We keep losing end-of-line packing jobs because our catalogue stops at small arms. I want a floor-standing six-axis robot arm, sold complete with a vacuum gripper, to packaging integrators and small factories. Plan on 3,000 a year. To sell at the price these people pay, it has to cost us no more than about $20,000 to build, drives included and control cabinet excluded.

It must carry 50 kg on the flange, gripper included, with the centre of mass up to 200 mm beyond the flange. Reach is 2,050 mm from the base axis to the wrist centre. Joint speeds, from the base up: 175, 175, 175, 250, 250 and 355 degrees a second. The base has to turn 180 degrees each way, so there's no dead sector behind it, and the wrist has to tilt at least 110 degrees each way. It should come back to a taught point within 0.1 mm. The first customers lift flat-topped cartons of about 650 x 200 mm, up to 10 kg, whose tops aren't quite level.

The halls run from 5 to 40 °C. The body has to meet IP54, but the wrist gets washed, so IP67 there. Keep the whole thing under 650 kg with its gripper, because some of it goes on mezzanines. The tool flange must follow ISO 9409-1-100-6-M8, so customers can fit their own tools. Our existing cabinet supplies 400 V three-phase and 24 V; the works supplies air at 6 bar. If the power drops, nothing may sag. The first three axes need hard stops just past their range that hold against a drive that keeps pushing at its continuous torque.

## Design

## What full stretch asks of each axis

The worst holding case is the arm straight out and level. I estimate the links at 116 kg (lower arm), 70 (elbow), 31 (forearm) and 13 (wrist). About J2:

(116 × 0.40 + 70 × 0.85 + 31 × 1.50 + 13 × 1.98 + 50 × 2.275) × 9.81 = 2,860 N m.

About J3 it is (31 × 0.63 + 13 × 1.11 + 50 × 1.405) × 9.81 = 1,020 N m. At J4 and J5 the load hangs 375 mm out: (50 × 0.375 + 13 × 0.08) × 9.81 = 194 N m. At J6 the gripper's heads and a carton, 17 kg together, hang 120 mm off the axis: 17 × 0.12 × 9.81 = 20 N m.

| Axis | To hold, N m | Continuous / peak, N m | Motor and ratio | Motor rpm at top speed |
|---|---|---|---|---|
| J1 | 0 | 1,960 / 4,900 | 30 N m, 105 | 3,060 |
| J2 | 2,860 | 3,290 / 8,225 | 30 N m, 129 | 3,760 |
| J3 | 1,020 | 1,316 / 3,290 | 12 N m, 129 | 3,760 |
| J4 | 194 | 219 / 548 | 3.2 N m, 82 | 3,420 |
| J5 | 194 | 214 / 535 | 3.2 N m, 82 | 3,500 with J4 turning |
| J6 | about 20 | 155 / 388 | 3.2 N m, 63 | 3,860 with J4 and J5 turning |

All motors stay under their 4,000 rpm. J1 carries no weight, only inertia: about 560 kg m² at full stretch, so its peak torque reaches 175 degrees a second in 0.35 s.

## Where the weight and the motors go

| Choice | Taken | Alternative at the brief's limits | Why it loses |
|---|---|---|---|
| Holding J2 | Motor alone | Spring balancer | The motor already holds 2,860 N m; a balancer adds cost and stands in the way of the backward swing |
| Wrist motors | In the back of the elbow | At the wrist | 3 × 3.9 kg moved 1 m outward adds 115 N m at J2, and puts motors and plugs where the washing is |
| Lower arm | On one side | Fork | A second cheek would stand where the J2 and J3 motors lie on their axes |
| Leads past J1 | Up the centre | Loop outside | A loop must follow half a turn each way round the base |

The lengths follow from the reach: 150 forward to J2, 870 of lower arm, then 1,016 forward and 170 up to the wrist centre. 150 + 870 + √(1,016² + 170²) = 2,050 mm.

## Iron below the elbow, aluminium above

At its waist the lower arm is about 178 × 94 mm with 14 mm walls. It sees some 1,670 N m there; taken as an elliptical tube, that makes 1.67 × 10⁶ / (1.7 × 10⁵) = 10 MPa. Stiffness decides, not strength. Aluminium has about 0.42 of iron's stiffness and 0.38 of its density, so an equally stiff arm of the same outline saves little weight and costs more. The $20,000 aim settles it: base, turret and lower arm are ductile iron.

Above J3 the elbow's shell and the forearm's tube already have thin walls of 8 mm. The forearm tube, 122 outside and 106 inside, sees some 760 N m at its root: 760,000 / 76,700 = 10 MPa. Iron there would only weigh more.

## A full turn at J1, twice over

**The stop.** A fixed stop can't allow ±180 degrees. A 25 mm pin, a 36 mm post and two 20 mm buffers at 236 mm radius use up 25 degrees, which leaves ±168. So the turret's pin pushes a slider in the base, which moves 43 mm each way before it meets a buffer. The stop comes at 183 degrees. At J2 and J3 a lug on the lower arm meets a buffered steel sector.

**The leads.** They rise as one 38 mm trunk through a fixed pipe. Cable rated for 360 degrees a metre needs at least 500 mm to twist in. A bracket on the turret lifts the upper clamp above the J1 motor and gives 507 mm: 180 / 0.507 = 355 degrees a metre. An acetal guide keeps the trunk off the J2 stop.

This hollow centre pushes the J1 motor 144 mm off axis, where a 24-tooth pinion drives a 72-tooth gear.

## Three drives through one forearm

J4's reducer turns the forearm directly. J5 and J6 run through it on nested shafts, then through bevel pairs; J6 goes on through three spur gears in the wrist's cheek and a second bevel pair. Most of J6's reduction, 41 of 63, sits at the flange, so these small gears carry little torque.

Each shaft is located at its front and floats at its rear. Over 800 mm and 35 K the aluminium grows about 0.3 mm more than the steel; the inner shaft's rear seat leaves 1 mm. The wrist's fork has a roof-shaped floor that clears the neck at 125 degrees either way.

## Eight cups for an uneven carton

Two rows of four 80 mm bellows cups cover 560 × 170 mm, and their folds take up differences in height. Swung round at J1's top speed and at full stretch, a carton 2.17 m out is pulled sideways at 3.05² × 2.17 = 20 m/s². With friction of 0.5 and a factor of two, 10 kg then needs 2 × (98 + 400) = 996 N. The cups are rated at 8 × 170 = 1,360 N. The rows lie 75 and 165 mm to one side of the flange axis.

## Pieces and processes

| Pieces | Material | Process | What it asks of the shape |
|---|---|---|---|
| Base, turret, lower arm | Ductile iron | Cored sand casting, milled | 2° draft, 3 mm stock on faces |
| Elbow housing | A356 | Cored sand casting, milled | Openings that carry the cores |
| Forearm, wrist castings, motor cover | A356 | Gravity die casting, machined | A clean parting; 3,000 a year pays for dies |
| Gears | 16MnCr5 | Hobbed or milled, case-hardened | Run-out beside the teeth |
| Shafts, pipe, sleeves, tool flange, stop slider | C45 | Turned; running seats ground | Stepped diameters |
| Flat covers, brackets; stop sectors and the slider's cover | S235; S355 | Laser cut, some bent | Flat blanks |
| Pipe liner, trunk guide | Acetal | Turned; laser cut | Chamfered or rounded edges at the leads |
| Gaskets | Nitrile rubber | Die cut | Flat outlines |
| Gripper frame and heads | 6061, 6063 | Turned, milled, sawn, laser cut | Plain stock sections |

Gear flanks are left unground to save cost. Each tooth is cut thinner for distortion in the quench, which gives 0.18 to 0.22 mm of backlash a pair and more noise.

Bought in are six cycloidal reducers, whose preloaded main bearings are also the joints' bearings (J5 has one more in the fork's other cheek), and six servo motors, each with brake, absolute encoder and shaft seal. Reducers centre on pilots. Diamond pins clock J1 to J4, because a round dowel beside a pilot would fix the same distance twice.

## Leads, assembly and service

Above J1 the harness runs in a conduit up the lower arm into the elbow, with a free loop for J2 and another for J3. No motor lead crosses the wrist. With the gripper's conduit fitted, J4 and J6 are limited to half a turn each way.

Assembly goes upward: base, pipe, J1 reducer and gear; turret and its motors; lower arm; elbow, built on a bench; shafts and forearm; wrist; wrist motors; leads, covers and gripper. Grease and oil ports have screw plugs; those in the lower arm's hubs lie behind its round covers. To change the J1 motor, the trunk's bracket must come off first.

## Check against the brief

| Target | Verdict |
|---|---|
| 50 kg, centred 200 mm out | To be tested. The motors hold it on estimated masses, tightest at J5 with 194 of 214 N m; the reducers' tilting capacity is still to be confirmed |
| Reach 2,050 mm | Met |
| Joint speeds | Met on motor speed. Lifting the full load at J2's top speed takes about 10 kW from a 4.5 kW motor, so for seconds only |
| Base ±180° | Travel met. The cables' life is to be tested, as they twist by 355 of their 360 degrees a metre, and by 361 on the stop |
| Wrist tilt 110° | Met by the bare arm, 125°. With the gripper on, its plate meets the forearm before 125°, and at 110° the side with the conduit's clamp has to point away from the forearm. So while the gripper is on, the controller limits J5 to 110°, and to less where J6 turns that side toward the forearm; these lower limits are to be measured on the first arm, with its conduit fitted. Is that tilt enough for your customers? |
| Return within 0.1 mm | To be tested. J1's gear backlash alone gives 0.22 / 108 / 35 × 2,050 = 0.12 mm if a point is approached from both sides. So the controller brings each joint to a taught point from the same side, which costs a little time |
| Cartons | To be tested, for leakage on real board and for hard ramps; the rated grip is 1,360 N, against 996 N needed at J1's top speed |
| 5 to 40 °C | Shaft growth allowed for; the rest to be tested |
| IP54, IP67 | To be tested |
| Under 650 kg | Met, about 580 kg with gripper |
| ISO flange | Met: six M8 on a 100 mm circle, 63 mm pilot bore, 8 mm dowel hole |
| Cabinet and air supply | Met on voltage and pressure: 400 V motors, 24 V brakes and valves, 6 bar air. Not shown on current: J1 and J2 take 24 A each, 60 A at peak, and the cabinet's amplifier must be checked for that before release |
| No sag without power | A brake on every motor, and non-return valves in the ejectors; to be tested. The brakes' torque isn't specified yet; J2's has to hold 2,860 / 129 = 22 N m. Cardboard leaks, so the ejectors' air valves are normally open: without current they keep sucking; how long the works' air lasts in a power cut must be checked |
| Hard stops | Continuous torque puts 7 MPa on J1's buffers, but 34 MPa on J2's and 37 on J3's, as the lugs cover only 15 and 12 mm of their height. Where the loaded arm's weight pushes the same way, that becomes about 64 and 66 MPa. Whether the buffers bear it has to be worked out, then tested. Missed for a full-speed blow, which uses the buffers up. They and the steel behind them must be enlarged to stop the loaded arm, ½ × 560 × 3.05² = 2,600 J at J1, plus what the spinning rotor and gears carry; the sizes have to be worked out. At J2 and J3 there is room to grow only round the joint, which may cost some of their range |
| $20,000 | Not costed; iron castings, unground flanks and flat covers serve it. Reducers, motors and castings have to be priced before release |

The model that follows doesn't have the larger stops yet, and they hold up release because people could be hurt. J5's lower limits hold it up too until they are measured, because every arm is sold with its gripper. So do the amplifier's current, the brakes' torque and the prices until they are settled.

design.py (build123d, millimetres) builds the pieces and their assembly, and ends with product, the parts list, where each made piece names the folder of its shop programs. Its other words: bodies: what moves as one, the first standing still; joins: how the copies of a body hold; joints: a tree, each at 0 in the pose drawn; stops: copies that meet at the end of a range; couples: gears, screws, belts and cables; followers: pushed along until they touch; cables: drawn only; order: each copy with the way it comes from, and how far; show: about six seconds of the product at work; stands: false if it is held, hung or bolted down; mounted: what a wall, door or bench holds; pushed: stays until it is moved on; yearly: how many are made in a year; spec: the ratings, loads, sizes and flows of such a product; drives: what moves each axis; tools: tool points with their payload. Part 1 of 5:

FILE: design.py
"""Six-axis handling robot, 50 kg at 2,050 mm, with an eight-head vacuum gripper."""

import math
from bisect import bisect
from functools import cache
from itertools import accumulate
from typing import NamedTuple

from build123d import *


X, Y, Z = Vector(1, 0, 0), Vector(0, 1, 0), Vector(0, 0, 1)
UPRIGHT = Plane((0, 0, 0), Z, Y)  # for lofts that run along z


def polar(radius, angle):
    return radius * math.cos(math.radians(angle)), radius * math.sin(math.radians(angle))


def ring(circle, count, first=0):
    return [polar(circle / 2, first + 360 * k / count) for k in range(count)]


def grid(length, width):
    return [(u * length / 2, v * width / 2) for u, v in ((1, 1), (-1, 1), (-1, -1), (1, -1))]


def oblong(length, width, radius, u=0, v=0):
    """Corners (u, v, radius) of a rounded rectangle."""
    return [(u + a, v + b, radius) for a, b in grid(length, width)]


def facing(normal, x=0, y=0, z=0, turn=0):
    """The plane through a point that looks along normal; its u runs along X, or along Y if it looks along X."""
    u = Y if abs(normal.X) > 0.5 else X
    return Plane((x, y, z), u.rotate(Axis((0, 0, 0), normal), turn), normal)


def meshed(direction, wheel, pinion):
    """The turn that puts a pinion, lying in that direction from its wheel, into mesh."""
    return direction + 180 + (180 + direction * wheel) / pinion


class Bolts(NamedTuple):
    """A set of ISO 4762 screws. face: the mouth of the threads; grip: from there to the heads; through: the tapped wall, if they pass it."""

    face: Plane
    points: list
    size: int
    length: int
    grip: float
    through: float = 0

    @property
    def thread_depth(self):
        return self.through or math.ceil(self.length - self.grip + 1.5 * PITCH[self.size])

    @property
    def drill_depth(self):
        return self.through or math.ceil(self.thread_depth + 2 * PITCH[self.size])

    def on(self, mount):
        return self._replace(face=Plane(mount.location * self.face.location))

    def places(self, height=0):
        return [self.face.location * Pos(u, v, height) for u, v in self.points]

    @property
    def dowel(self):
        return LARGE_DOWEL if self.size > 8 else SMALL_DOWEL

    @property
    def dowel_place(self):
        """On the screws' circle, between the first two."""
        first, second = map(Vector, self.points[:2])
        return self.face.location * Pos((first + second).normalized() * first.length)


class Seat(NamedTuple):
    """A machined bore of that depth under a face; with no depth, a faced circle. cored: the hole that the casting has there."""

    face: Plane
    d: float
    depth: float = 0
    cored: float = 0
    above: float = 3


class Key(NamedTuple):
    """DIN 6885 A: width, height, length, depth in the shaft and in the hub."""

    b: int
    h: int
    length: int
    shaft: float
    hub: float


class Teeth(NamedTuple):
    """scatter: what a tooth is cut thinner by, for its distortion in the quench."""

    module: float
    count: int
    start: float
    end: float = 0
    scatter: float = 0.05

    @property
    def backlash(self):
        return BACKLASH * self.module + self.scatter

    @property
    def tip(self):
        return self.module * (self.count + 2)

    @property
    def step(self):
        return self.tip, self.start, self.end

    @property
    def neck(self):
        """The diameter that a hob runs out over."""
        return round(self.module * (self.count - 2.5) - 0.1, 1)


class Round(NamedTuple):
    """A turned piece along z. outside, inside, necks: steps (d, from, to); clips, shims: (shaft d, z); seats: keys (key, shaft d, z); splines: teeth in its bore."""

    outside: list
    inside: list = []
    clips: list = []
    seats: list = []
    keyway: Key = None
    teeth: Teeth = None
    bevel: Teeth = None
    edge: float = 0.5
    necks: list = []
    shims: list = []
    splines: Teeth = None


class Reducer(NamedTuple):
    """A bought two-stage cycloidal unit. The carrier's face lies on z = 0 and the unit below it."""

    ratio: int
    torque: int
    kg: float
    od: float
    pilot: float
    length: float
    flange: tuple  # its two faces, below the carrier's
    carrier: float
    collar: float  # thickness of the carrier's front flange
    race: float  # section of the main bearings
    case_bolts: Bolts
    carrier_bolts: Bolts
    sleeve: Round
    spigot: tuple = None  # d and height, on the carrier's face
    back: float = 0  # rear wall of a case that carries the input
    blind: bool = False
    face_ring: int = 0  # bore of the O-ring in the carrier's face
    zero: float = None  # angle of the zero mark on the case's rim


class Plug(NamedTuple):
    """A bought angled servo plug. apart: from the motor's axis; axis, reach: of its cable's outlet."""

    thread: int
    amperes: int
    d: float
    height: float
    apart: float
    axis: float
    reach: float


class Motor(NamedTuple):
    """A bought AC servo motor. The flange lies on z = 0, the shaft points up."""

    kw: float
    torque: float
    kg: float
    square: float
    flange: float
    pilot: float
    circle: float
    screw: tuple  # size and length
    lengths: tuple  # to the ends of frame, brake and cap
    shaft: tuple  # d and length
    key: Key
    end_thread: int
    plug: Plug

    @property
    def plugs(self):
        """The power plug and the encoder's, each with its place across the cap."""
        return (self.plug, self.plug.apart), (ENCODER_PLUG, -self.plug.apart)

    @property
    def o_ring(self):
        return math.floor(self.pilot - 2 * MOTOR_CORD)

    @property
    def bolts(self):
        return Bolts(facing(-Z), ring(self.circle, 4, 45), *self.screw, self.flange)


# ---------------------------------------------------------------- standards
PITCH = {4: 0.7, 5: 0.8, 6: 1, 8: 1.25, 10: 1.5, 12: 1.75, 16: 2}
TAP_DRILL = {4: 3.3, 5: 4.2, 6: 5, 8: 6.8, 10: 8.5, 12: 10.2, 16: 14}
CLEARANCE = {4: 4.5, 5: 5.5, 6: 6.6, 8: 9, 10: 11, 12: 13.5, 16: 17.5}
HEAD = {4: 7, 5: 8.5, 6: 10, 8: 13, 10: 16, 12: 18, 16: 24}
SOCKET = {4: 3, 5: 4, 6: 5, 8: 6, 10: 8, 12: 10, 16: 14}
COUNTERBORE = {4: 8, 5: 9.5, 6: 11, 8: 14, 10: 18, 12: 20, 16: 26}
G18, G18_PITCH, G18_CORE = 9.73, 0.907, 8.8  # ISO 228 G1/8
G14, G14_PITCH, G14_CORE = 13.16, 1.337, 11.8  # ISO 228 G1/4
GLAND_PITCH, GLAND_THREAD, GLAND_H = 1.5, 9, 32  # EN 60423
TRUNK_D, TRUNK_SQUEEZE, TRUNK_CLAMP, TRUNK_AXIS = 38, 1, (71, 30, 4), 29  # the sleeve round all leads through J1, and its clamps: DIN 3015-1, group 5
TRUNK_BOLTS = Bolts(Plane.XY, ring(52, 2), 6, 60, 50)
TUBE_D, AIR_THREAD, AIR_AXIS, AIR_REACH = 6, 6, 14, 21
UNION_D, UNION_PITCH, UNION_BACK = 14, 1, 22
# The keys of hollow shafts are smaller than the standard gives for their diameters, to leave a wall under them.
KEY_5, KEY_6, KEY_6_LONG = Key(5, 5, 18, 3, 2.3), Key(6, 6, 14, 3.5, 2.8), Key(6, 6, 20, 3.5, 2.8)
KEY_8, KEY_10 = Key(8, 7, 40, 4, 3.3), Key(10, 8, 50, 5, 3.3)
CIRCLIP = {12: (1, 11.5, 1.1, 1.8), 15: (1, 14.3, 1.1, 2.2), 35: (1.5, 33, 1.6, 3.9), 55: (2, 52, 2.15, 5.4),
           70: (2.5, 67, 2.65, 6.6)}  # DIN 471: thickness, groove d, groove width, ring width
BEARING = {6901: (12, 24, 6), 6802: (15, 24, 5), 6902: (15, 28, 7), 6002: (15, 32, 9), 6803: (17, 26, 5), 6807: (35, 47, 7), 6007: (35, 62, 14), 6814: (70, 90, 10)}
SHIM, SHIM_T = {15: 18, 30: 36, 35: 39}, 0.5  # bore and outside; the thickness is picked at assembly, to set each bevel gear's mesh and end play
LIP_SEAL, SHAFT_SEAL, REAR_SEAL, FRONT_SEAL = (70, 90, 10), (40, 55, 7), (18, 28, 7), (17, 26, 6)  # DIN 3760 A
FACE_CORD, FACE_GROOVE = 2.5, (3.4, 1.9)  # O-rings between faces; width and depth of their grooves
LARGE_DOWEL, SMALL_DOWEL, DOWEL_ROOM = (10, 20), (6, 12), 0.5
# Where a pilot or a round dowel centres a joint, a diamond pin clocks it, and leaves their distance free
DIAMOND_FIT, DIAMOND_FLANK = 0.02, 30  # on its shank, p6 in H7; the angle of its flanks to the line through its lands
DIAMOND_HEAD, DIAMOND_LAND = 0.99, 0.25  # across the lands, and the width of each, in diameters
HARD_WASHER = (8.4, 15, 1.6)  # ISO 7092, 300 HV, under screws that bear on aluminium
BONDED_SEAL, BONDED_LIP = (6.7, 11, 1), (8.25, 0.15)  # for M6; outside of its rubber lip, and how far that stands out
SNAP_RING = (26, 1.2, 27.2, 1.3, 1.5)  # for a bore, without lugs: bore, thickness, groove d, groove width, ring width
ZERO_MARK = (3, 1)  # d and depth; at an axis's zero its two marks stand in line, which finds the motor's turn; the encoder gives the rest
PLUG_D, PLUG_PITCH, PLUG_LENGTH = 10, 1, 8  # DIN 906 M10 x 1
HUB_PLUG_D, HUB_PLUG_PITCH, HUB_PLUG_LENGTH = 20, 1.5, 10  # DIN 906 M20 x 1.5; the motor shaft's screw comes out through its hole
PRESSURE_ANGLE, SPLINE_PLAY = 20, 0.02
# Flanks are cut to size before hardening, not ground after it; with the allowance for the quench a pair has 0.18 to 0.22 of backlash
BACKLASH = 0.02  # in modules, off each gear
BEVEL_ADDENDUM, BEVEL_DEDENDUM, BEVEL_RIM, BEVEL_ROOT = 0.8, 1.15, 1.75, 0.56  # in modules; straight stub teeth
DRILL_POINT, JIG_POINT = 140, 118
SLIP, PRESS, SNUG = 0.04, 0.03, 0.01  # off a pilot, on a pressed shaft, and at a bearing seat m5 or N7
FIRM, END_PLAY = 0.07, 0.2  # on steel that is pressed into a casting, and off a hub between shoulder and circlip
CLOSE = 0.02  # off the pilots of motors and reducers, h6 in H7
LEAD_IN = 0.8
STOCK, DRAFT = 3, 2  # on castings
SLOPE = math.tan(math.radians(DRAFT))
PRINT = 30  # how far a core stands out of its casting
COVER_T, PANEL_T, BRACKET_T, BRACKET_BEND = 3, 4, 8, 12
GASKET_T, GASKET_GAP = 1.5, 1.2  # free and squeezed

# ---------------------------------------------------------------- axes
J2_X, J2_Z, ARM_LENGTH, J4_RISE, FOREARM_REACH, FLANGE_REACH = 150, 565, 870, 170, 1016, 175
LEAN = 4
ARM = Pos(J2_X, 0, J2_Z) * Rot(0, LEAN, 0)
ELBOW = ARM * Pos(0, 0, ARM_LENGTH) * Rot(0, -LEAN, 0)
WRIST = ELBOW * Pos(FOREARM_REACH, 0, J4_RISE)
TOOL = WRIST * Pos(0, 0, -FLANGE_REACH)

# ---------------------------------------------------------------- motors and reducers
LARGE_PLUG, MEDIUM_PLUG, SMALL_PLUG = Plug(40, 70, 46, 54, 22, 34, 46), Plug(23, 30, 28, 36, 19, 22, 30), Plug(17, 20, 22, 26, 15, 17, 22)
ENCODER_PLUG = SMALL_PLUG._replace(amperes=3)
MAIN_MOTOR = Motor(4.5, 30, 29, 176, 20, 114.3, 200, (12, 35), (185, 240, 264), (35, 70), KEY_10, 10, LARGE_PLUG)
ELBOW_MOTOR = Motor(2.5, 12, 12.5, 130, 14, 110, 145, (8, 25), (140, 188, 222), (24, 50), KEY_8, 8, MEDIUM_PLUG)
WRIST_MOTOR = Motor(1, 3.2, 3.9, 80, 8, 70, 90, (5, 16), (100, 136, 162), (19, 30), KEY_6_LONG, 5, SMALL_PLUG)
MOTOR_SOCKET_PITCH, MOTOR_SOCKET_H = 1, 8
MOTOR_PILOT_H, MOTOR_SEAT_DEPTH, MOTOR_CORD = 3, 5, 2.5  # the pilot squeezes an O-ring on the seat's floor
MOTOR_SHIELD, MOTOR_RECESS = 6, 1  # the wall before each of a motor's bearings, and the recess round its shaft
# Each motor comes with an oil seal on its shaft, which keeps the gears' lubricant from brake and encoder.
MOTOR_SEAL = (10, 4)  # its outside over the journal's d, and its width

J1_CASE_ANGLES = [*range(2, 168, 15), *range(257, 288, 15)]  # the motor tower and the cheek stand over the rest
J1 = Reducer(35, 1960, 54, 368, 300, 100, (20, 55), 260, 22, 14,
             Bolts(facing(-Z, z=-55), [polar(170, a) for a in J1_CASE_ANGLES], 12, 45, 27), Bolts(facing(-Z), ring(190, 12, 15), 12, 55, 35),
             Round([(84 - SNUG, -120, -112), (130, -112, -102), (94, -102, -20)], [(73, -120, -20)]), face_ring=230, zero=0)
J2 = Reducer(129, 3700, 43, 290, 236, 110, (25, 55), 206, 26, 13,
             Bolts(facing(Z, z=-55), ring(264, 16, 101.25), 12, 40, 18), Bolts(facing(Z), ring(150, 12, 15), 16, 60, 35),
             Round([(50, -145, -50)], [(35, -145, -73), (11, -73, -50)], keyway=KEY_10), face_ring=100, zero=-90)
J3 = Reducer(129, 1600, 25, 256, 206, 92, (24, 50), 176, 22, 11,
             Bolts(facing(Z, z=-50), ring(232, 16, -33.75), 10, 35, 16), Bolts(facing(Z), ring(128, 12, 15), 12, 45, 25),
             Round([(38, -130, -40)], [(24, -130, -78), (9, -78, -40)], keyway=KEY_8), face_ring=100, zero=90)
J4 = Reducer(41, 490, 11, 190, 156, 78, (6, 62), 160, 20, 8,
             Bolts(facing(Z, z=-62), ring(174, 12, 15), 6, 60, 47), Bolts(facing(Z), ring(144, 12, 15), 8, 55, 42 + HARD_WASHER[2]),
             Round([(55, -107.5, -79), (60, -79, -10)], [(47, -107.5, -97), (42, -97, -10)], [(55, -103)], [(KEY_6, 55, -88)]), (70, 5), 20, face_ring=100, zero=0)
J5 = Reducer(41, 410, 6.6, 172, 140, 67, (28, 44), 120, 15, 8,
             Bolts(facing(-Z, z=-28), ring(157, 12, 15), 6, 35, 24), Bolts(facing(-Z), [polar(44, a) for a in range(-133, 134, 38)], 8, 45, 33),
             Round([(40, -67, 5)], [(30, -67, 5)], keyway=KEY_5), (68, 4), 3, face_ring=100)
J6 = Reducer(41, 245, 4.2, 138, 108, 55, (3, 47), 100, 14, 6,
             Bolts(facing(Z, z=-47), ring(123, 8, 22.5), 6, 50, 38), Bolts(facing(Z), ring(78, 12, 15), 6, 14, 5.5),
             Round([(26, -54.5, -2)], [(15, -54.5, -2)], keyway=KEY_5), (40, 4), 8, True, zero=-90)
DOWELED = (J1, J2, J3, J4)

J1_FACE, J2_FACE, J3_FACE, J4_FACE, J5_FACE, J6_FACE = 160, 20, 116, 226, -42, -163
J1_MOUNT = facing(-Z, z=J1_FACE)
J2_MOUNT = facing(Y, J2_X, J2_FACE, J2_Z)
J3_MOUNT = facing(Y, y=J3_FACE)
J4_MOUNT = facing(X, J4_FACE, 0, J4_RISE)
J5_MOUNT = facing(Y, y=J5_FACE)
J6_MOUNT = facing(-Z, z=J6_FACE)
FOOT_MOUNT, HEAD_MOUNT = facing(Y, y=J2_FACE), facing(Y, 0, J3_FACE, ARM_LENGTH)
PILOT_DEPTH, CASE_PILOT, O_RING = 4, 12, 1.6
REDUCER_SEAL = (3, 4, 9.5)  # depth, width and place of its groove in the carrier

# ---------------------------------------------------------------- base
BASE_PLATE, BASE_T, BASE_RELIEF, BASE_FOOT = oblong(550, 500, 50), 38, 4, 104
BASE_TOP, BASE_DECK = J1_FACE + PILOT_DEPTH, 128
BASE_DRUM = [(0, 20, 0), (220, 20, 0), (192, BASE_TOP - 4, 20), (146, BASE_TOP - 4, 0), (143, BASE_TOP + STOCK, 0), (0, BASE_TOP + STOCK, 0)]
BASE_ROOM = [(0, -PRINT, 0), (196, -PRINT, 0), (199, BASE_RELIEF, 0), (174, BASE_DECK, 16), (32, BASE_DECK, 0), (29, BASE_TOP + PRINT, 0), (0, BASE_TOP + PRINT, 0)]
BASE_RIB, BASE_RIB_T = [(185, 25, 0), (288, 25, 0), (185, 148, 0)], 22
ANCHORS, ANCHOR_D, ANCHOR_SPOT, ANCHOR_SEAT = grid(470, 420), 24, 44, BASE_T - 2  # for M20
JACK = Bolts(facing(Z, z=BASE_T), grid(200, 456) + ring(468, 2, 90) + grid(486, 262)[::3], 10, 0, 0, BASE_T - BASE_RELIEF)  # for the milling fixture, then for levelling screws
BOX_BACK, BOX_WIDTH, BOX_TOP, BOX_WALL, BOX_DEPTH = -330, 320, 158, 16, 174
BOX_ROOM = oblong(BOX_DEPTH, BOX_WIDTH - 2 * BOX_WALL, 6, BOX_BACK + BOX_WALL + BOX_DEPTH / 2)
PANEL_FACE = facing(-X, BOX_BACK, 0, 81)
PANEL, PANEL_WINDOW = oblong(296, 146, 8), oblong(264, 114, 8)
PANEL_BOLTS = Bolts(Plane.XY, grid(280, 130) + grid(94, 130), 6, 14, PANEL_T + GASKET_GAP)
BASE_SOCKETS, BASE_SOCKET, BASE_SOCKET_CUT, BASE_SOCKET_H = [(-52, 35), (-52, -35)], oblong(140, 43, 4), (112, 35, 3), 29  # size 24 B bulkhead housings
LEVER_WIDTH, LEVER_T, LEVER_PIVOT = 57, 6, (45, 14)  # a locking lever at each end; 13 stays between the two housings' levers, and 38 to the battery box
LEVER = [(39, 8, 5), (60, 8, 8), (80, 24, 3), (80, 34, 3), (58, 27, 6), (51, 42, 4), (39, 42, 4)]
BASE_SOCKET_BOLTS, BASE_SOCKET_BACK = Bolts(Plane.XY, grid(130, 32), 4, 8, 4, PANEL_T), 18
MODULE = (14.6, 30)  # each housing takes six; their contacts are given as d, columns and rows
POWER_MODULES, SIGNAL_MODULES = ((6, 1, 2),) * 3 + ((4, 1, 3),) + ((2.5, 2, 3),) * 2, ((1.6, 2, 6),) * 6
BATTERY_PLACE, BATTERY_FLANGE, BATTERY_CUT, BATTERY_DEPTH = (98, -14), oblong(64, 84, 4), (58, 58, 6), 49
BATTERY_BOLTS, BATTERY_LID = Bolts(Plane.XY, grid(50, 72), 4, 12, 8, PANEL_T), 4
CELL_D, CELL_LENGTH, CELL_PITCH = 26, 50, 27  # IEC LR14
AIR_INLETS = [(82, 44), (114, 44)]
BOX_ROOF = BASE_DECK - 1
BASE_CLAMP_FACE = facing(-Z, -200, 0, 74, 90)  # on a rib under the roof
EARTH_FACE, EARTH_BOLT, LUG_REACH, LUG_AXIS = facing(-Z, -240, -80, BOX_ROOF, 180), Bolts(Plane.XY, [(0, 0)], 6, 10, 1), 22, 3
PIPE_Z, PIPE_BORE, PIPE_LENGTH = 135, 62, 201
PIPE = Round([(71 + FIRM, 0, 25), (70 + SNUG, 25, PIPE_LENGTH)], [(PIPE_BORE, 0, PIPE_LENGTH)], [(70, 169)], edge=1)
LINER_ENDS = (-11, PIPE_LENGTH + 5)  # it stands out at both ends, and keeps the leads off the pipe and the cast edge under it
LINER = Round([(PIPE_BORE - 1, LINER_ENDS[0], PIPE_LENGTH - 40), (PIPE_BORE + 0.1, PIPE_LENGTH - 40, PIPE_LENGTH), (68, PIPE_LENGTH, LINER_ENDS[1])], [(54, *LINER_ENDS)], edge=1.2)
BASE_SEATS = [Seat(facing(Z, z=BASE_TOP), J1.carrier, PILOT_DEPTH, 56, 4), Seat(facing(Z, z=BASE_TOP), 296, 0, 250),
              Seat(facing(Z, z=J1_FACE), 71, J1_FACE - PIPE_Z, 56, 0)]
BASE_ZERO = facing(X, 196, 0, 140)
# J1's grease goes in at the turret's deck, down through the reducer, and out along a groove under the carrier to a plug in the drum's side.
DRAIN_FLOOR, DRAIN_GROOVE = facing(Z, 0, -75, J1_FACE - 6, 90), (70, 14, 5.5)
DRAIN_WELL_AT, DRAIN_WELL = (-28, 0), (7, 11)  # d and depth
DRAIN_FACE, DRAIN_WAY, DRAIN_THREAD = facing(-Y, 0, -196, 143), (PLUG_D - PLUG_PITCH, 99), 13

# ---------------------------------------------------------------- ranges, and the padded stops beyond them
J1_RANGE, J2_RANGE, OVERTRAVEL = (-180, 180), (-90, 135), 3
J3_RANGE = (-215, 80)
BUFFER, ELBOW_BUFFER = (45, 25, 20), (25, 20, 10)  # rated torque puts 7 MPa on them at J1, and 22 MPa at J2 and J3
# J1 turns more than once round between its stops: a pin in the turret pushes a slider in the base from one buffer to the other.
STOP_R, STOP_PIN, STOP_LUG_D = 236, (25, 50), 56
STOP_PIN_BORE = STOP_PIN[0] - 0.02  # N7 for the m6 pin, which hangs by its press fit
STOP_FACE, STOP_BOSS = facing(Z, -STOP_R, 0, 176), oblong(102, 236, 12)
SLIDER_FOOT, SLIDER_STEM, SLIDER_PLAY = (58, 25), 36, 0.5  # the foot has four flats: across them, and its height
SLIDER = Round([(76, 0, SLIDER_FOOT[1]), (SLIDER_STEM, SLIDER_FOOT[1], 59)], edge=1)
SLIDER_TRAVEL = round(STOP_R * math.tan(math.radians(OVERTRAVEL)) + (STOP_PIN[0] + SLIDER_STEM) / 2)
SLIDER_FLOOR = STOP_FACE.offset(-SLIDER_FOOT[1] - SLIDER_PLAY)
SLIDER_POCKET = (SLIDER_FOOT[0] + SLIDER_PLAY, SLIDER_FOOT[0] + 2 * (SLIDER_TRAVEL + BUFFER[2]), 6.5)
SLIDER_COVER, SLIDER_SLOT = oblong(100, 234, 11), (SLIDER_STEM + 2 * SLIDER_TRAVEL + BUFFER[2], SLIDER_STEM + 1)
SLIDER_BOLTS = Bolts(Plane.XY, grid(75, 80) + grid(64, 208), 8, 25, BRACKET_T)


class Stop(NamedTuple):
    """A steel sector on a hardened dowel and under some of a reducer's case screws, with a buffer at each end, and the lug on the lower arm that meets it."""

    reducer: Reducer
    sweep: tuple  # of the lug round the case, from its zero mark
    lug: float  # half its angle
    outer: float
    thickness: float
    buffer: tuple
    screw: int  # length

    @property
    def inner(self):
        """Of the lug and the buffers."""
        return self.reducer.pilot / 2 + 3

    @property
    def middle(self):
        return self.reducer.zero + 180 + sum(self.sweep) / 2

    @property
    def half(self):
        return 180 - abs(self.sweep[1] - self.sweep[0]) / 2 - OVERTRAVEL - self.lug

    @property
    def face(self):
        return Plane.XY.offset(-self.reducer.flange[0])

    @property
    def bolts(self):
        case, middle, (near, far) = self.reducer.case_bolts, Vector(polar(1, self.middle)), self.reducer.flange
        return case._replace(points=[p for p in case.points if middle.get_angle(Vector(p)) < self.half], length=self.screw, grip=far - near + STOP_GRIP)

    @property
    def joint(self):
        """With the case, whose dowel hole goes through and lies under the sector's middle."""
        return self.reducer.case_bolts._replace(face=self.face)

    @property
    def other_bolts(self):
        case = self.reducer.case_bolts
        return case._replace(points=[p for p in case.points if p not in self.bolts.points])


STOP_GRIP, LUG_GAP, LUG_ROOT = 10, 2, 14
STOPS = {2: Stop(J2, J2_RANGE, 12, 168, 25, BUFFER, 60), 3: Stop(J3, tuple(-end for end in J3_RANGE), 7, 132, 22, ELBOW_BUFFER, 55)}

# ---------------------------------------------------------------- turret, mostly
TURRET_Z, SKIRT_R, SKIRT_TOP, DECK_UNDER, DECK_TOP, TOWER_TOP = J1_FACE + J1.flange[1], 212, 244, 310, 328, 350
TURRET_BELL = [(0, TURRET_Z - STOCK, 0), (SKIRT_R, TURRET_Z - STOCK, 0), (SKIRT_R - 1.5, SKIRT_TOP, 6), (169, SKIRT_TOP, 5), (150, DECK_TOP - 3, 30),
               (58, DECK_TOP - 3, 0), (55, DECK_TOP + STOCK, 0), (0, DECK_TOP + STOCK, 0)]
TURRET_ROOM = [(0, TURRET_Z - PRINT, 0), (146, TURRET_Z - PRINT, 0), (147, TURRET_Z - STOCK, 0), (147, 266, 4), (122, DECK_UNDER, 8), (38, DECK_UNDER, 0),
               (37, DECK_TOP + PRINT, 0), (0, DECK_TOP + PRINT, 0)]
CENTRE_TEETH, J1_TEETH = Teeth(3, 72, 4, 28), Teeth(3, 24, 48, 74)
J1_MOTOR_ANGLE = 208
J1_MOTOR_AT = polar(CENTRE_TEETH.module * (CENTRE_TEETH.count + J1_TEETH.count) / 2, J1_MOTOR_ANGLE)
J1_MOTOR_MOUNT = facing(-Z, *J1_MOTOR_AT, TOWER_TOP, 180)
J1_ROTOR = facing(-Z, *J1_MOTOR_AT, TOWER_TOP, -meshed(J1_MOTOR_ANGLE, CENTRE_TEETH.count, J1_TEETH.count)).location
TOWER_R, TOWER_RIB, PINION_POCKET, PINION_FLOOR = 74, (232, 42), 104, 256
CHEEK_WALL, PORT_RECESS = 20, 6
CHEEK_R, CHEEK_IN, CHEEK_OUT, CHEEK_FLOOR = 154, J2_FACE - J2.flange[1], -125, -96
CHEEK_ROWS = [(230, -12, 182, -146, -18, 3), (300, -6, 192, -140, -22, 3), (370, 0, 226, -128, -33, 3.5), (440, 3, 272, -121, -39, 4.5),
              (500, 6, 290, -120, -40, 5), (560, 12, 288, -119, -41, 5)]
J2_MOTOR_MOUNT = facing(Y, J2_X, CHEEK_OUT, J2_Z)
J2_MOTOR_BOLTS = MAIN_MOTOR.bolts.on(J2_MOTOR_MOUNT)
CHEEK_INNER, CHEEK_OUTER = facing(Y, J2_X, CHEEK_IN, J2_Z), facing(-Y, J2_X, CHEEK_OUT, J2_Z)
SKIRT_BOLTS = Bolts(facing(Z, z=SKIRT_TOP), [polar(198, a) for a in (12, 72, 132, 162, 238, 283)], 10, 0, 0, SKIRT_TOP - TURRET_Z)  # for the milling fixture
J1_PORTS, J2_PORTS = [polar(95, 60), polar(95, 105)], [CHEEK_OUTER.location * Pos(*p, -PORT_RECESS) for p in ring(204, 4)]
CENTRE_GEAR_Z = J1_FACE + 112
CENTRE_GEAR = Round([(130, 0, 4), CENTRE_TEETH.step, (130, 28, 32)], [(84, 0, 22), (90 - SNUG, 22, 32)], teeth=CENTRE_TEETH)
CENTRE_BOLTS = Bolts(Plane.XY, ring(110, 8), 6, 35, 25, 10)
CENTRE_FLANGE = facing(-Z, z=J1_FACE - CENTRE_GEAR_Z)  # on the J1 reducer's input
J1_PINION = Round([(56, 0, 48), J1_TEETH.step], [(35, 0, 74)], keyway=KEY_10, teeth=J1_TEETH)
MAIN_WASHER, WRIST_WASHER = (10.5, 45, 4), (5.3, 26, 2.5)
TURRET_UNDER_SEATS = [Seat(facing(-Z, z=TURRET_Z), 2 * SKIRT_R + 12, 0, 290, 4), Seat(facing(-Z, z=TURRET_Z), J1.pilot, CASE_PILOT + 1, 292, 0),
                      Seat(facing(-Z, z=DECK_UNDER), LIP_SEAL[1], LIP_SEAL[2], 72, 0)]
TOWER_SEATS = [Seat(facing(Z, *J1_MOTOR_AT, TOWER_TOP), 230, 0, 100), Seat(facing(Z, *J1_MOTOR_AT, TOWER_TOP), MAIN_MOTOR.pilot, MOTOR_SEAT_DEPTH, 98, 0)]
CHEEK_INNER_SEATS = [Seat(CHEEK_INNER, 2 * CHEEK_R + 2, 0, 228), Seat(CHEEK_INNER, J2.pilot, CASE_PILOT + 1, 230, 0)]
CHEEK_OUTER_SEATS = [Seat(CHEEK_OUTER, 2 * CHEEK_R + 2, 0, 100), Seat(CHEEK_OUTER, MAIN_MOTOR.pilot, MOTOR_SEAT_DEPTH, 100, 0)]
HOOD_R, HOOD_T, HOOD_WALL = 153, 10, 5
HOOD_ROWS = [(4, -134, 134, -134, 134, 2), (110, -127, 127, -122, 122, 2.3), (220, -120, 120, -111, 111, 2.6), (328, -113, 113, -103, 103, 2.8)]
HOOD_ENDS = dict(end=(30, "flat"), draft=0, at=UPRIGHT)
HOOD_BOLTS = Bolts(Plane.XY, ring(288, 8, 22.5), 6, 20, HOOD_T)
# The J2 leads come in through a split grommet, which the cover holds against the cheek in a pocket of its rim.
GROMMET_FACE, GROMMET, GROMMET_H, GROMMET_HOLES = facing(Z, -139), oblong(14, 42, 2), 22, ((12, -7), (7, 9))  # holes: d and place
HOOD_BOSS, HOOD_NOTCH = oblong(32, 54, 5, 4), (34, 19, 5)
TURRET_LUG_FACE, TURRET_LUG, TURRET_LUG_T = facing(Y, 0, -29, 424), oblong(84, 30, 4, 8), 28
LUG_SEAT, LUG_LEDGE = (110, 30, 6), 10  # the milled seat of the trunk's bracket, and how far under the screws a ledge sets it upright
CHEEK_CLAMP_FACE = facing(Z, J2_X - 34, -92, J2_Z + CHEEK_R + 4, 200)

# ---------------------------------------------------------------- the trunk's bracket and guide
# The bracket is a mast that carries the turret's clamp above the J1 motor, and so gives the trunk its length to twist. Its u runs back and its v up.
MAST_FACE = facing(Y, *TURRET_LUG_FACE.offset(-LUG_SEAT[2]).origin, 180)
MAST_BOLTS = Bolts(Plane.XY, TRUNK_BOLTS.points, 6, 20, BRACKET_T)
TRUNK_PASS = Vector(-42, 7, J2_Z)  # midway between the J1 motor, the lower arm and its stop lug
MAST_WIDTH, MAST_KNEE, MAST_TILT = 72, 212, 10  # the head leans away from the lower arm
MAST_FRONT, MAST_BACK = (side * MAST_WIDTH / 2 - TRUNK_PASS.X for side in (-1, 1))
MAST = [(-MAST_WIDTH / 2, -LUG_LEDGE, 3), (MAST_WIDTH / 2, -LUG_LEDGE, 3), (MAST_WIDTH / 2, 172, 8), (MAST_BACK, 184, 8), (MAST_BACK, MAST_KNEE, 0),
        (MAST_FRONT, MAST_KNEE, 0), (MAST_FRONT, 90, 40), (-MAST_WIDTH / 2, 15, 8)]
MAST_BEND_AXIS = Axis((0, MAST_KNEE, -BRACKET_BEND), -X)
MAST_HEAD_FACE, MAST_HEAD_LENGTH = Plane(Pos(MAST_BEND_AXIS.position) * Rot(-MAST_TILT, 0, 0)).offset(BRACKET_BEND), 50
MAST_HEAD = [(MAST_FRONT, 0, 0), (MAST_BACK, 0, 0), (MAST_BACK, MAST_HEAD_LENGTH, 4), (MAST_FRONT, MAST_HEAD_LENGTH, 4)]
MAST_CLAMP_FACE = Plane(MAST_HEAD_FACE.location * Pos(-TRUNK_PASS.X, MAST_HEAD_LENGTH - TRUNK_CLAMP[1] / 2, BRACKET_T))
MAST_CLAMP_BOLTS = TRUNK_BOLTS._replace(through=BRACKET_T)
# The guide is a hook that is pushed over the trunk. It lets it turn, and holds it back from the J2 stop.
GUIDE_AT, GUIDE_T, GUIDE_BORE, GUIDE_R, GUIDE_ROUND = Vector(-35, 5, 460), 12, TRUNK_D + 3, 27, 3
GUIDE_SOLE, GUIDE_FOOT, GUIDE_TOE, GUIDE_TIP = MAST_FACE.origin.Y + BRACKET_T - GUIDE_AT.Y, 12, 53, -24
GUIDE = [(0, GUIDE_SOLE, 1), (GUIDE_TOE, GUIDE_SOLE, 1), (GUIDE_TOE, GUIDE_SOLE + GUIDE_FOOT, 2), (GUIDE_R, GUIDE_SOLE + GUIDE_FOOT, 3),
         (GUIDE_R, GUIDE_R, GUIDE_R), (GUIDE_TIP, GUIDE_R, 6)]
GUIDE_BOLTS = Bolts(facing(Y, 40.5, GUIDE_SOLE), ring(11, 2), 5, 20, GUIDE_FOOT, BRACKET_T)

# ---------------------------------------------------------------- lower arm: z runs from J2 to J3
ARM_PARTING, ARM_WALL = 156, 14
ARM_ROWS = [(s, -half, half, inner, outer, n, ARM_PARTING) for s, half, inner, outer, n in (
    (-158, 158, 26, 186, (4, 4)), (40, 155, 26, 186, (4, 4)), (155, 135, 28, 190, (3.5, 3.4)), (300, 110, 48, 198, (3.2, 3.2)), (430, 94, 90, 204, (3.2, 3.2)),
    (520, 89, 113, 207, (3.2, 3.4)), (640, 92, 115, 208, (3.2, 3.6)), (760, 116, 117, 204, (3.6, 4)), (840, 128, 118, 200, (4, 4)), (1000, 130, 118, 200, (4, 4)))]
ARM_ENDS = dict(start=(158, "z"), end=(130, "z"), at=UPRIGHT)
ARM_FLAT_FACE, ARM_FLAT = facing(-Y, 0, 119, 760), oblong(96, 300, 46)  # a shallow flat with a round end, under the head


class Hub(NamedTuple):
    """An end of the lower arm: the carrier's seat inside, and outside a mouth for its screws under a round cover"""

    mount: Plane
    reducer: Reducer
    boss: float
    mouth: float
    outer: float  # the cover's face, above the carrier's
    stop: Stop

    @property
    def lug_tip(self):
        """Above the case's flange, in which its screws are sunk."""
        return LUG_GAP - self.reducer.flange[0]

    @property
    def zero(self):
        return Plane(self.mount.location * Rot(0, 0, self.reducer.zero) * facing(X, self.stop.outer, 0, self.lug_tip / 4).location)

    @property
    def floor(self):
        return self.mount.offset(self.reducer.carrier_bolts.grip + 2)

    @property
    def cover(self):
        return self.mouth + 36

    @property
    def cover_bolts(self):
        return Bolts(Plane.XY, ring(self.mouth + 20, 6), 6, 12, COVER_T)

    @property
    def inner_seats(self):
        face = facing(-Y, *self.mount.offset(-PILOT_DEPTH).origin)
        return [Seat(face, 2 * self.boss + 6, 0, self.reducer.carrier - 10), Seat(face, self.reducer.carrier, PILOT_DEPTH, HUB_RECESS - 6)]

    @property
    def outer_seats(self):
        return [Seat(self.mount.offset(self.outer), self.cover + 12, 0, self.mouth - 4)]


FOOT_HUB, HEAD_HUB = Hub(FOOT_MOUNT, J2, 114, 204, 168, STOPS[2]), Hub(HEAD_MOUNT, J3, 99, 176, 86, STOPS[3])
HUB_RECESS, HUB_RECESS_DEPTH, HUB_RIM, HUB_PORTS = 96, 6, 20, ring(56, 2)
CLAMP_BOLTS, CLAMP_AXIS, CLAMP_LENGTH, CLAMP_WALL = Bolts(Plane.XY, ring(20, 2, 90), 6, 16, 6), 30, 36, 4
ARM_CLAMP_FACE, CLAMP_BOSS = facing(-Y, 42, 66, 400, 30), 44
ARM_CLAMP_SEAT = Seat(ARM_CLAMP_FACE, CLAMP_BOSS + 4)
# A second support, on a lug on the rear flank, leads the harness outward and back, clear of all that the elbow sweeps
FLANK_FACE, FLANK_LUG, FLANK_LUG_SIDES = facing(-Y, -102, ARM_PARTING, 580, 210), oblong(50, 44, 6, -25), (28, -10)
FLANK_CLAMP_FACE = Plane(FLANK_FACE.location * Rot(0, 90 - DRAFT, 0) * Pos(-12, 0) * Rot(0, 0, 216))
TIE_FACE, TIE_D, TIE_TAIL = facing(Y, 0, -22, CLAMP_AXIS, 100), 3.5, 50  # a pale tie round the harness, under that support

# ---------------------------------------------------------------- elbow: origin on J3, in the forearm's plane
ELBOW_WALL, NOSE_WALL, ELBOW_RIM, ELBOW_RIM_DEPTH = 8, 21, 17, 22
ELBOW_NOSE, BULKHEAD_BACK, BULKHEAD_FRONT = J4_FACE - J4.flange[1], 60, 76
ELBOW_ROWS = [(-250, -125, 108, 40, 294, 36), (66, -125, 108, 40, 308, 36), (90, -131, 108, 40, 322, 48), (128, -131, 108, 42, 320, 60),
              (174, -103, 103, 66, 276, 92)]  # x, y from and to, z from and to, corner radius
GEARBOX_ROWS = [(BULKHEAD_FRONT, -114, 97, 52, 300, 36), (122, -119, 97, 54, 307, 52), (ELBOW_NOSE - NOSE_WALL, -105, 95, 66, 285, 66)]
SIDE_Y, SIDE_BACK = -280, 10
ELBOW_PAD_FACE, ELBOW_PAD, ELBOW_PAD_H = facing(-Y, -8, ELBOW_ROWS[0][1], 196), oblong(136, 70, 10), 3  # raised on the near wall, with three ribs on it
ELBOW_RIBS = [oblong(116, 11, 5, 0, 24 * k) for k in (-1, 0, 1)]
ELBOW_PAD_HOLLOW = oblong(128, 62, 6)  # the core follows the pad, and keeps the wall even
SIDE = [(116, -80, 14), (116, 30, 14), (-22, 112, 24), (-111, 110, 24), (-181, 46, 24), (-160, -50, 40), (-101, -112, 30), (-24, -114, 40)]
SIDE_FACE = facing(-Y, y=SIDE_Y)
SIDE_BOLTS = Bolts(Plane.XY, [(106, -72), (106, 23), (42, 63), (-25, 101), (-107, 99), (-169, 42), (-150, -45), (-96, -101), (-25, -104)], 6, 14, COVER_T + GASKET_GAP)
BARREL_FACE = J3_FACE - J3.flange[1]
BARREL = [(0, -58, 0), (129, -58, 30), (132, 0, 0), (129, BARREL_FACE + STOCK, 0), (0, BARREL_FACE + STOCK, 0)]
BARREL_CLEAR, BARREL_FLOOR = 134, 10
J3_MOTOR_Y, J3_MOTOR_TURN, J3_MOTOR_PAD = -14, 31, oblong(132, 132, 22)
J3_MOTOR_MOUNT = facing(Y, y=J3_MOTOR_Y, turn=J3_MOTOR_TURN)
J3_MOTOR_BOLTS = ELBOW_MOTOR.bolts.on(J3_MOTOR_MOUNT)
REAR_SLANT = 17
REAR_FACE = facing((-X).rotate(Axis.Y, REAR_SLANT), -186, -7.5, 179.5)
REAR_WINDOW, REAR_COVER = (193, 180, 15, 0, 1.5), oblong(226, 222, 28)
REAR_BOLTS = Bolts(Plane.XY, grid(210, 130) + grid(110, 205), 6, 14, COVER_T + GASKET_GAP)
SERVICE_FACE, SERVICE_PANEL, SERVICE_RECESS = facing(X, 117, -146, -16), oblong(112, 92, 9), (116, 96, 11)
SERVICE_SEAT, SERVICE_WINDOW = Seat(SERVICE_FACE, 68, ELBOW_RIM, 0, 0), oblong(72, 72, 24)
SERVICE_BOLTS = Bolts(Plane.XY, grid(94, 72), 5, 14, PANEL_T + GASKET_GAP)
SERVICE_SOCKET_AT, SERVICE_SOCKET, SERVICE_AIR = (-12, 0), 20, [(19, 0)]
HARNESS_AT, HARNESS_GLAND, HARNESS_D, GLAND_NUT = (58, 56), 40, 34.5, (50, 5)  # in the rear cover; conduit of nominal size 29
DRESS_FACE, DRESS_GLAND, DRESS_D, DRESS_AXIS, GLANDS_APART = facing(Z, 30, 52, 309), 25, 21, 22, 56  # each gland turns right round beside the other
LEAD_FACE, LEAD_GLAND, LEAD_D = facing(Z, *(DRESS_FACE.origin - Y * GLANDS_APART)), 16, 7  # the valve lead runs beside the dress conduit, and joins it behind the forearm
DRESS_TIE_FACE = Plane((235, 155, 285), (-1, 1, 0), (1, 1, -0.4))  # a second tie holds both together over the forearm's root
GLAND_PAD, GLAND_PAD_ENDS, GLAND_WALL = (46, 16, 2), (-22, 73), 14  # both seal on one milled pad: its section, and its ends across the roof
# Plugged vents in the barrel's floor and in the bulkhead, which first take the milling fixture's screws
BARREL_VENTS = [facing(-Y, x, -ELBOW_WALL - 1, z) for x, z in ring(170, 4, 180 - J3_MOTOR_TURN)[:3]]
BULKHEAD_VENTS = [facing(-X, BULKHEAD_BACK + STOCK, y, J4_RISE - 12) for y in (26, 64)]
ELBOW_PLUGS = [(facing(-Z, 0, 24, -131), 34), (facing(X.rotate(Axis.Y, 14), y=18).offset(131), 34),  # J3's grease out and in; mouth and depth
               (facing(Z, 110, -20, 320), 18), (facing(Y, 110, 107.5, J4_RISE), 14),  # oil in and oil level
               *[(face, BARREL_FLOOR - face.origin.Y) for face in BARREL_VENTS], *[(face, BULKHEAD_FRONT - face.origin.X) for face in BULKHEAD_VENTS]]
ELBOW_PORTS = [(LEAD_FACE, LEAD_GLAND, GLAND_PITCH, GLAND_WALL), (DRESS_FACE, DRESS_GLAND, GLAND_PITCH, GLAND_WALL), *[(face, PLUG_D, PLUG_PITCH, depth) for face, depth in ELBOW_PLUGS]]
SPUR_COUNTS, WRIST_MODULE, WHEEL_WIDTH = {4: (44, 22), 5: (44, 22), 6: (40, 26)}, 2, 12  # wheel and pinion
WRIST_MOTOR_ANGLE = {4: 50, 5: 130, 6: 210}
WRIST_MOTOR_AT = {j: polar(WRIST_MODULE * sum(SPUR_COUNTS[j]) / 2, a) for j, a in WRIST_MOTOR_ANGLE.items()}
WRIST_MOTOR_MOUNT = {j: facing(X, BULKHEAD_BACK, y, J4_RISE + z) for j, (y, z) in WRIST_MOTOR_AT.items()}
WRIST_ROTOR = {j: ELBOW * WRIST_MOTOR_MOUNT[j].location * Rot(0, 0, meshed(a, *SPUR_COUNTS[j])) for j, a in WRIST_MOTOR_ANGLE.items()}
WHEEL_X, PINION_HOLE = {4: 125, 5: 101, 6: 80}, 60
WHEEL_TEETH = {j: Teeth(WRIST_MODULE, count, 0, WHEEL_WIDTH) for j, (count, _) in SPUR_COUNTS.items()}

WHEEL = {4: Round([WHEEL_TEETH[4].step, (70, WHEEL_WIDTH, 22 - END_PLAY)], [(55, 0, 22 - END_PLAY)], keyway=KEY_6, teeth=WHEEL_TEETH[4]),
         5: Round([WHEEL_TEETH[5].step, (50, WHEEL_WIDTH, 16.5), (45, 16.5, 19 - END_PLAY)], [(35, 0, 19 - END_PLAY)], keyway=KEY_6, teeth=WHEEL_TEETH[5]),
         6: Round([(28, END_PLAY - 3.5, 0), WHEEL_TEETH[6].step, (28, WHEEL_WIDTH, 16)], [(15, END_PLAY - 3.5, 16)], keyway=KEY_5, teeth=WHEEL_TEETH[6], edge=0.3)}
PINION_TEETH = {j: Teeth(WRIST_MODULE, SPUR_COUNTS[j][1], x - BULKHEAD_BACK - 1, x - BULKHEAD_BACK + WHEEL_WIDTH + 1) for j, x in WHEEL_X.items()}
PINION = {j: Round([(32, 0, t.start), t.step], [(19, 0, t.end)], keyway=KEY_6_LONG, teeth=t) for j, t in PINION_TEETH.items()}
SHAFT_SCREW = {1: (10, 30), 2: (10, 45), 3: (8, 55), 4: (5, 60), 5: (5, 35), 6: (5, 16)}  # into the ends of the motor shafts
BARREL_SEATS = [Seat(facing(Y, y=BARREL_FACE), 262, 0, 196), Seat(facing(Y, y=BARREL_FACE), J3.pilot, CASE_PILOT + 1, 200, 0)]
J3_MOTOR_SEAT = Seat(facing(-Y, y=J3_MOTOR_Y), ELBOW_MOTOR.pilot, MOTOR_SEAT_DEPTH, 96, 0)
FLOAT, FLOAT_BOSS = 1, 40  # the inner shaft's rear bearing slides in its seat, as the castings grow 0.3 more with heat than the shaft
NOSE_SEATS = [Seat(facing(X, ELBOW_NOSE, 0, J4_RISE), J4.pilot, NOSE_WALL + 0.5, 150, 0),
              Seat(facing(X, BULKHEAD_FRONT, 0, J4_RISE), 24, 11, 0, 0), Seat(facing(X, BULKHEAD_FRONT, 0, J4_RISE), 28, BEARING[6902][2] + FLOAT, 24, 0)]
BULKHEAD_SEATS = [Seat(facing(-X, *m.origin), WRIST_MOTOR.pilot, MOTOR_SEAT_DEPTH, PINION_HOLE, 0) for m in WRIST_MOTOR_MOUNT.values()]

# ---------------------------------------------------------------- forearm and its shafts
NECK = 158  # from the wrist centre back to the forearm's end
FOREARM_LENGTH = FOREARM_REACH - NECK - J4_FACE
FOREARM_ROOT, FOREARM_D, FOREARM_END, FOREARM_WALL = 164, 122, 130, 8
FOREARM_COLLAR, FOREARM_SEAT = J4.carrier_bolts.grip - HARD_WASHER[2], 128
FOREARM_ROOT_WALL, FOREARM_END_WALL = (49, 22), (49, 32)  # cored hole and thickness
FOREARM_FACE, FOREARM_RING, FOREARM_ZERO = facing(Z, z=FOREARM_LENGTH), 88, facing(X, FOREARM_ROOT / 2, 0, 6)
FOREARM_ROOT_SEATS = [Seat(facing(-Z), FOREARM_ROOT + 4, 0, 47, 4), Seat(facing(-Z), J4.spigot[0], 6, 49, 0), Seat(facing(-Z, z=6), *SHAFT_SEAL[1:], 49, 0)]
FOREARM_END_SEATS = [Seat(FOREARM_FACE, FOREARM_END + 4, 0, 47, 4), Seat(FOREARM_FACE, 80, 6, 49, 0), Seat(FOREARM_FACE.offset(-6), 62 - PRESS, 14, 49, 0),
                     Seat(FOREARM_FACE.offset(-20), SHAFT_SEAL[1], SHAFT_SEAL[2] + 1, 49, 0)]
PAD, FOREARM_PADS = oblong(22, 40, 8), [facing(X, FOREARM_D / 2 + 9, 0, z) for z in (420, 500)]  # for the conduits' supports
NECK_FLANGE = 15
NECK_BOLTS = Bolts(Plane.XY, [polar(56, a + b) for a in range(0, 360, 90) for b in (-14, 14)], 8, 35, NECK_FLANGE + HARD_WASHER[2])
# Both shafts end in involute splines, which slide into the wrist's couplings. Their seal tracks are hardened and ground.
OUTER_SPLINE, INNER_SPLINE = Teeth(0.8, 41, 767, 778, scatter=0), Teeth(0.8, 16, 819.5, 828, scatter=0)
OUTER_SHAFT_X, INNER_SHAFT_X = 97, 67
OUTER_SHAFT = Round([(35 + SNUG, 0, 30.5), (SHAFT_SEAL[0], 30.5, 741), (35 + SNUG, 741, 759), (OUTER_SPLINE.tip, 759, OUTER_SPLINE.end)],
                    [(REAR_SEAL[1], 0, REAR_SEAL[2]), (23, REAR_SEAL[2], 765), (26 - SNUG, 765, OUTER_SPLINE.end)], [(35, 2.5), (35, 755)], [(KEY_6, 35, 15.5)],
                    teeth=OUTER_SPLINE, necks=[(OUTER_SPLINE.neck, 759, OUTER_SPLINE.start)], shims=[(35, 23)], edge=0.8)
SNAP_RING_Z = OUTER_SHAFT.inside[2][1] + BEARING[6803][2]  # shuts in the front bearing, which locates the inner shaft
INNER_SHAFT = Round([(15 + SNUG, -1, 29), (REAR_SEAL[0], 29, 42), (20, 42, 795), (17 + SNUG, 795, 808), (INNER_SPLINE.tip, 808, INNER_SPLINE.end)], [], [(15, 1)], [(KEY_5, 15, 19.5)],
                    teeth=INNER_SPLINE, necks=[(INNER_SPLINE.neck, 808, INNER_SPLINE.start)], shims=[(15, 9)])
OUTER_COUPLING = Round([(42, 77.5, 162)], [(32, 77.5, 155), (35.5, 155, 162)], splines=OUTER_SPLINE, edge=1)
INNER_COUPLING = Round([(22, 100.5, 140.5)], [(12, 100.5, 140.5)], splines=INNER_SPLINE, edge=1)

# ---------------------------------------------------------------- wrist: origin at its centre; bevel gears have their apex at z = 0
NECK_D, KNUCKLE_R, KNUCKLE_ROOM, DISC_R, DISC_BACK = 76, 42, 33, 56, -22
NECK_FACE, NECK_SEAT = facing(X, -NECK), 96
MITRE, TILT_BEVEL = Teeth(2.5, 16, 15.5), Teeth(2.5, 24, 24)
MITRE_COLLAR = (20, 23, 26)
MITRE_PINION = Round([MITRE_COLLAR, (15 + SNUG, 26, 86)], [], [(15, 83)], [(KEY_5, 15, 73.9)], bevel=MITRE, shims=[(15, 26), (15, 64)])
INPUT_PINION = Round([MITRE_COLLAR, (15 + SNUG, 26, 100), (INNER_SPLINE.tip, 100, 120)], [], [(15, 97.5)], teeth=INNER_SPLINE._replace(start=108, end=120), bevel=MITRE,
                     necks=[(INNER_SPLINE.neck, 100, 108)], shims=[(15, 26), (15, 97)])
FLANGE_PINION = Round([MITRE_COLLAR, (15 + SNUG, 26, 66)], [], [], [(KEY_5, 15, 54)], bevel=MITRE, shims=[(15, 26)])
TILT_PINION = Round([(39, 33, 40.5), (35 + SNUG, 40.5, 77), (OUTER_SPLINE.tip, 77, 97)], [(32 - SNUG, 24, 35.5), (27, 35.5, 37), (21, 37, 92), (24 - SNUG, 92, 97)], [(35, 73.5)],
                    teeth=OUTER_SPLINE._replace(start=85, end=97), bevel=TILT_BEVEL, necks=[(OUTER_SPLINE.neck, 77, 85)], shims=[(35, 40.5), (35, 73)])
TILT_GEAR = Round([(36, 33, 36.5), (30 + PRESS, 36.5, 72)], [], [], [(KEY_5, 30, 58)], bevel=TILT_BEVEL, shims=[(30, 36.5)])
CARTRIDGE_END, SLEEVE_END, SLEEVE_COLLAR = NECK + 6 - END_PLAY, 65 - END_PLAY, 52
CARTRIDGE = Round([(60, 40, NECK - 36), (64 + FIRM, NECK - 36, NECK - 6), (80 - CLOSE, NECK - 6, CARTRIDGE_END)],  # its end traps the forearm's bearing
                  [(47 - SNUG, 40, 48), (44, 48, 66), (47 - SNUG, 66, 74), (52, 74, NECK), (56, NECK, CARTRIDGE_END)])
CROSS_BORES = [(32, 26, 35.5), (27, 35.5, 55), (32, 55, 64)]  # the outer rings are pushed in, and the shaft holds them against the shoulders
KNUCKLE_SIDE, TRUNNION_RING = 40, 70  # the trunnion's flange closes the knuckle on an O-ring, outside its pilot and its screws
KNUCKLE_FACE = facing(Y, y=KNUCKLE_SIDE)
TRUNNION = Round([(46 - SLIP, 26, KNUCKLE_SIDE), (82, KNUCKLE_SIDE, 43), (70, 43, 64)], CROSS_BORES)
TRUNNION_BOLTS = Bolts(facing(Z, z=KNUCKLE_SIDE), ring(57, 6, 30), 5, 25, 16)
SLEEVE_SHRINK = 0.02  # its seats are ground larger by what they close when it is pressed in
BEARING_SLEEVE = Round([(44 + FIRM, 26, 61), (SLEEVE_COLLAR - 0.2, 61, SLEEVE_END)],  # the gear cover's rim traps its collar
                       [(d + SLEEVE_SHRINK, start, end) for d, start, end in (*CROSS_BORES[:2], (*CROSS_BORES[2][:2], SLEEVE_END))])
CHEEK_TEETH, IDLER_TEETH = Teeth(2, 20, 70, 83), Teeth(2, 21, 68, 85)
IDLER_DROP = CHEEK_TEETH.module * (CHEEK_TEETH.count + IDLER_TEETH.count) / 2
CROSS_DROP = 2 * IDLER_DROP
CHEEK_GEAR = Round([(26, 64.5, CHEEK_TEETH.start), CHEEK_TEETH.step], [(15, 64.5, CHEEK_TEETH.end)], keyway=KEY_5, teeth=CHEEK_TEETH, edge=0.3)
IDLER_GEAR = Round([IDLER_TEETH.step], [(24 - SNUG, 68, 74), (21, 74, 79), (24 - SNUG, 79, 85)], teeth=IDLER_TEETH, edge=0.3)
IDLER_PIN = Round([(12 + SNUG, 65.5, 85), (15, 85, 86), (30, 86, 90), (20 - SNUG, 90, 95)], [], [(12, 67)], edge=0.3)  # a screw draws its flange against the gear cover
IDLER_BOLT, IDLER_SPOT = Bolts(Plane.XY.offset(IDLER_PIN.outside[-1][2]), [(0, 0)], 6, 16, 8 + BONDED_SEAL[2]), 32
FORK, RING_R, RING_FACE, GEAR_FACE = 44, 87, J5_FACE - J5.flange[0], 65
GEAR_CHEEK = (58, 8, 35, 107)  # radius round J5; radius and centre of its two lower corners, which leave 6 of land round the sleeve
DRUM_FACE, TILT_LIMIT, NECK_GAP, MITRE_ROOM = J6_FACE + J6.flange[1], 125, 1.5, 23
RING_HOLES = [J5.case_bolts.points[k] for k in (0, 2, 3, 5)]  # these go through, for the milling fixture
UPPER_TURN = 180 / MITRE.count
LOWER_TURN = UPPER_TURN + 180 / CHEEK_TEETH.count
SHAFT_AXIS = WRIST * facing(-X).location
TILT_AXIS = WRIST * facing(-Y, turn=180 / TILT_BEVEL.count).location
TRUNNION_MOUNT = facing(Y)
UPPER_AXIS = WRIST * facing(Y, turn=90 + UPPER_TURN).location
IDLER_AXIS = WRIST * facing(Y, z=-IDLER_DROP, turn=90 - UPPER_TURN * CHEEK_TEETH.count / IDLER_TEETH.count).location
LOWER_AXIS = WRIST * facing(Y, z=-CROSS_DROP, turn=90 + LOWER_TURN).location
J6_TURN = UPPER_TURN - LOWER_TURN - 90
J6_AXIS = WRIST * facing(-Z, z=-CROSS_DROP, turn=J6_TURN).location
GEAR_COVER_FACE, GEAR_COVER_H, GEAR_COVER_FLOOR, GEAR_COVER_T, GEAR_ROOM = facing(Y, y=GEAR_FACE), 38, 25, 9, 24.5
IDLER_ROOM, GEAR_COVER_WALL, IDLER_SEAT = 27, 4.5, Seat(facing(-Z, 0, IDLER_DROP, GEAR_COVER_FLOOR), 20, 5.5, 0, 0)
GEAR_COVER_BOLTS = Bolts(Plane.XY, [(u * a, v) for a, v in ((26, -44), (50, 10), (40, 60), (34, 105)) for u in (-1, 1)], 5, 16, GEAR_COVER_T - 1)
GEAR_COVER_DOWELS, COVER_DOWEL, COVER_DOWEL_DEPTH = [(-42, 34), (42, 34)], (5, 12), 6.5
WRIST_COVER = [(0, -STOCK, 0), (RING_R, -STOCK, 0), (RING_R - 1, 24, 14), (50, 37, 80), (0, 38, 0)]
WRIST_COVER_ROOM = [(0, -STOCK, 0), (67.5, -STOCK, 0), (66, 25, 3), (49, 32, 60), (0, 33, 0)]
WRIST_COVER_SEATS = [Seat(facing(-Z), 2 * RING_R + 4, 0, 132), Seat(facing(-Z), J5.pilot, CASE_PILOT + 1, 133, 0)]
WRIST_COVER_BOLTS = J5.case_bolts._replace(face=Plane.XY, grip=J5.case_bolts.grip - J5.flange[1] + J5.flange[0])
WRIST_FILLER, WRIST_DRAIN = facing(X, KNUCKLE_R), facing(Z, 0, CROSS_DROP, GEAR_COVER_H)  # oil ports in the knuckle and the gear cover
BRACKET_FACE = facing(Y, y=GEAR_FACE + GEAR_COVER_H)
BRACKET_BOLTS = Bolts(Plane.XY, [(-9, 18), (9, 18)], 5, 16, BRACKET_T)
BRACKET_WIDTH, BRACKET_FOOT, BRACKET_TOP, BRACKET_LENGTH = 40, 32, -12, 228
BRACKET_CLAMP_FACE = facing(-Y, 0, BRACKET_TOP, 123, 35)
SHEET_CLAMP_BOLTS = CLAMP_BOLTS._replace(length=14, through=BRACKET_T)
KNUCKLE_ZERO, CHEEK_ZERO = facing(Z, 0, 36, KNUCKLE_R), facing(X, GEAR_CHEEK[0], FORK + 8)
KNUCKLE_SEATS = {"+Y": [Seat(KNUCKLE_FACE, 90, 0, 38, 5), Seat(KNUCKLE_FACE, 46, 16, 40, 0)],
                 "-Y": [Seat(facing(-Y, y=J5_FACE), 2 * DISC_R + 4, 0, 60, 5), Seat(facing(-Y, y=J5_FACE), J5.spigot[0], 20, 62, 0)],
                 "-X": [Seat(facing(-X, -NECK), FOREARM_END + 4, 0, 56, 6), Seat(facing(-X, -NECK), 80, 6, 58, 0), Seat(facing(-X, 6 - NECK), 64, 30, 58, 0)]}
TILT_SEATS = {"-Y": [Seat(facing(-Y, y=RING_FACE), 2 * RING_R + 4, 0, 130, 6), Seat(facing(-Y, y=RING_FACE), J5.pilot, -RING_FACE - FORK + 0.5, 134, 0)],
              "+Y": [Seat(GEAR_COVER_FACE, 90 - SNUG, GEAR_FACE - FORK + 0.5, 84, 0), Seat(facing(Y, 0, GEAR_FACE, -CROSS_DROP), SLEEVE_COLLAR, 4, 38, 0),
                     Seat(facing(Y, 0, GEAR_FACE - 4, -CROSS_DROP), 44, 36, 38, 0)],
              "-Z": [Seat(facing(-Z, z=DRUM_FACE), J6.od + 28, 0, 46, 6), Seat(facing(-Z, z=DRUM_FACE), J6.pilot, J6.length - J6.flange[1] + 0.5, 46, 0)]}
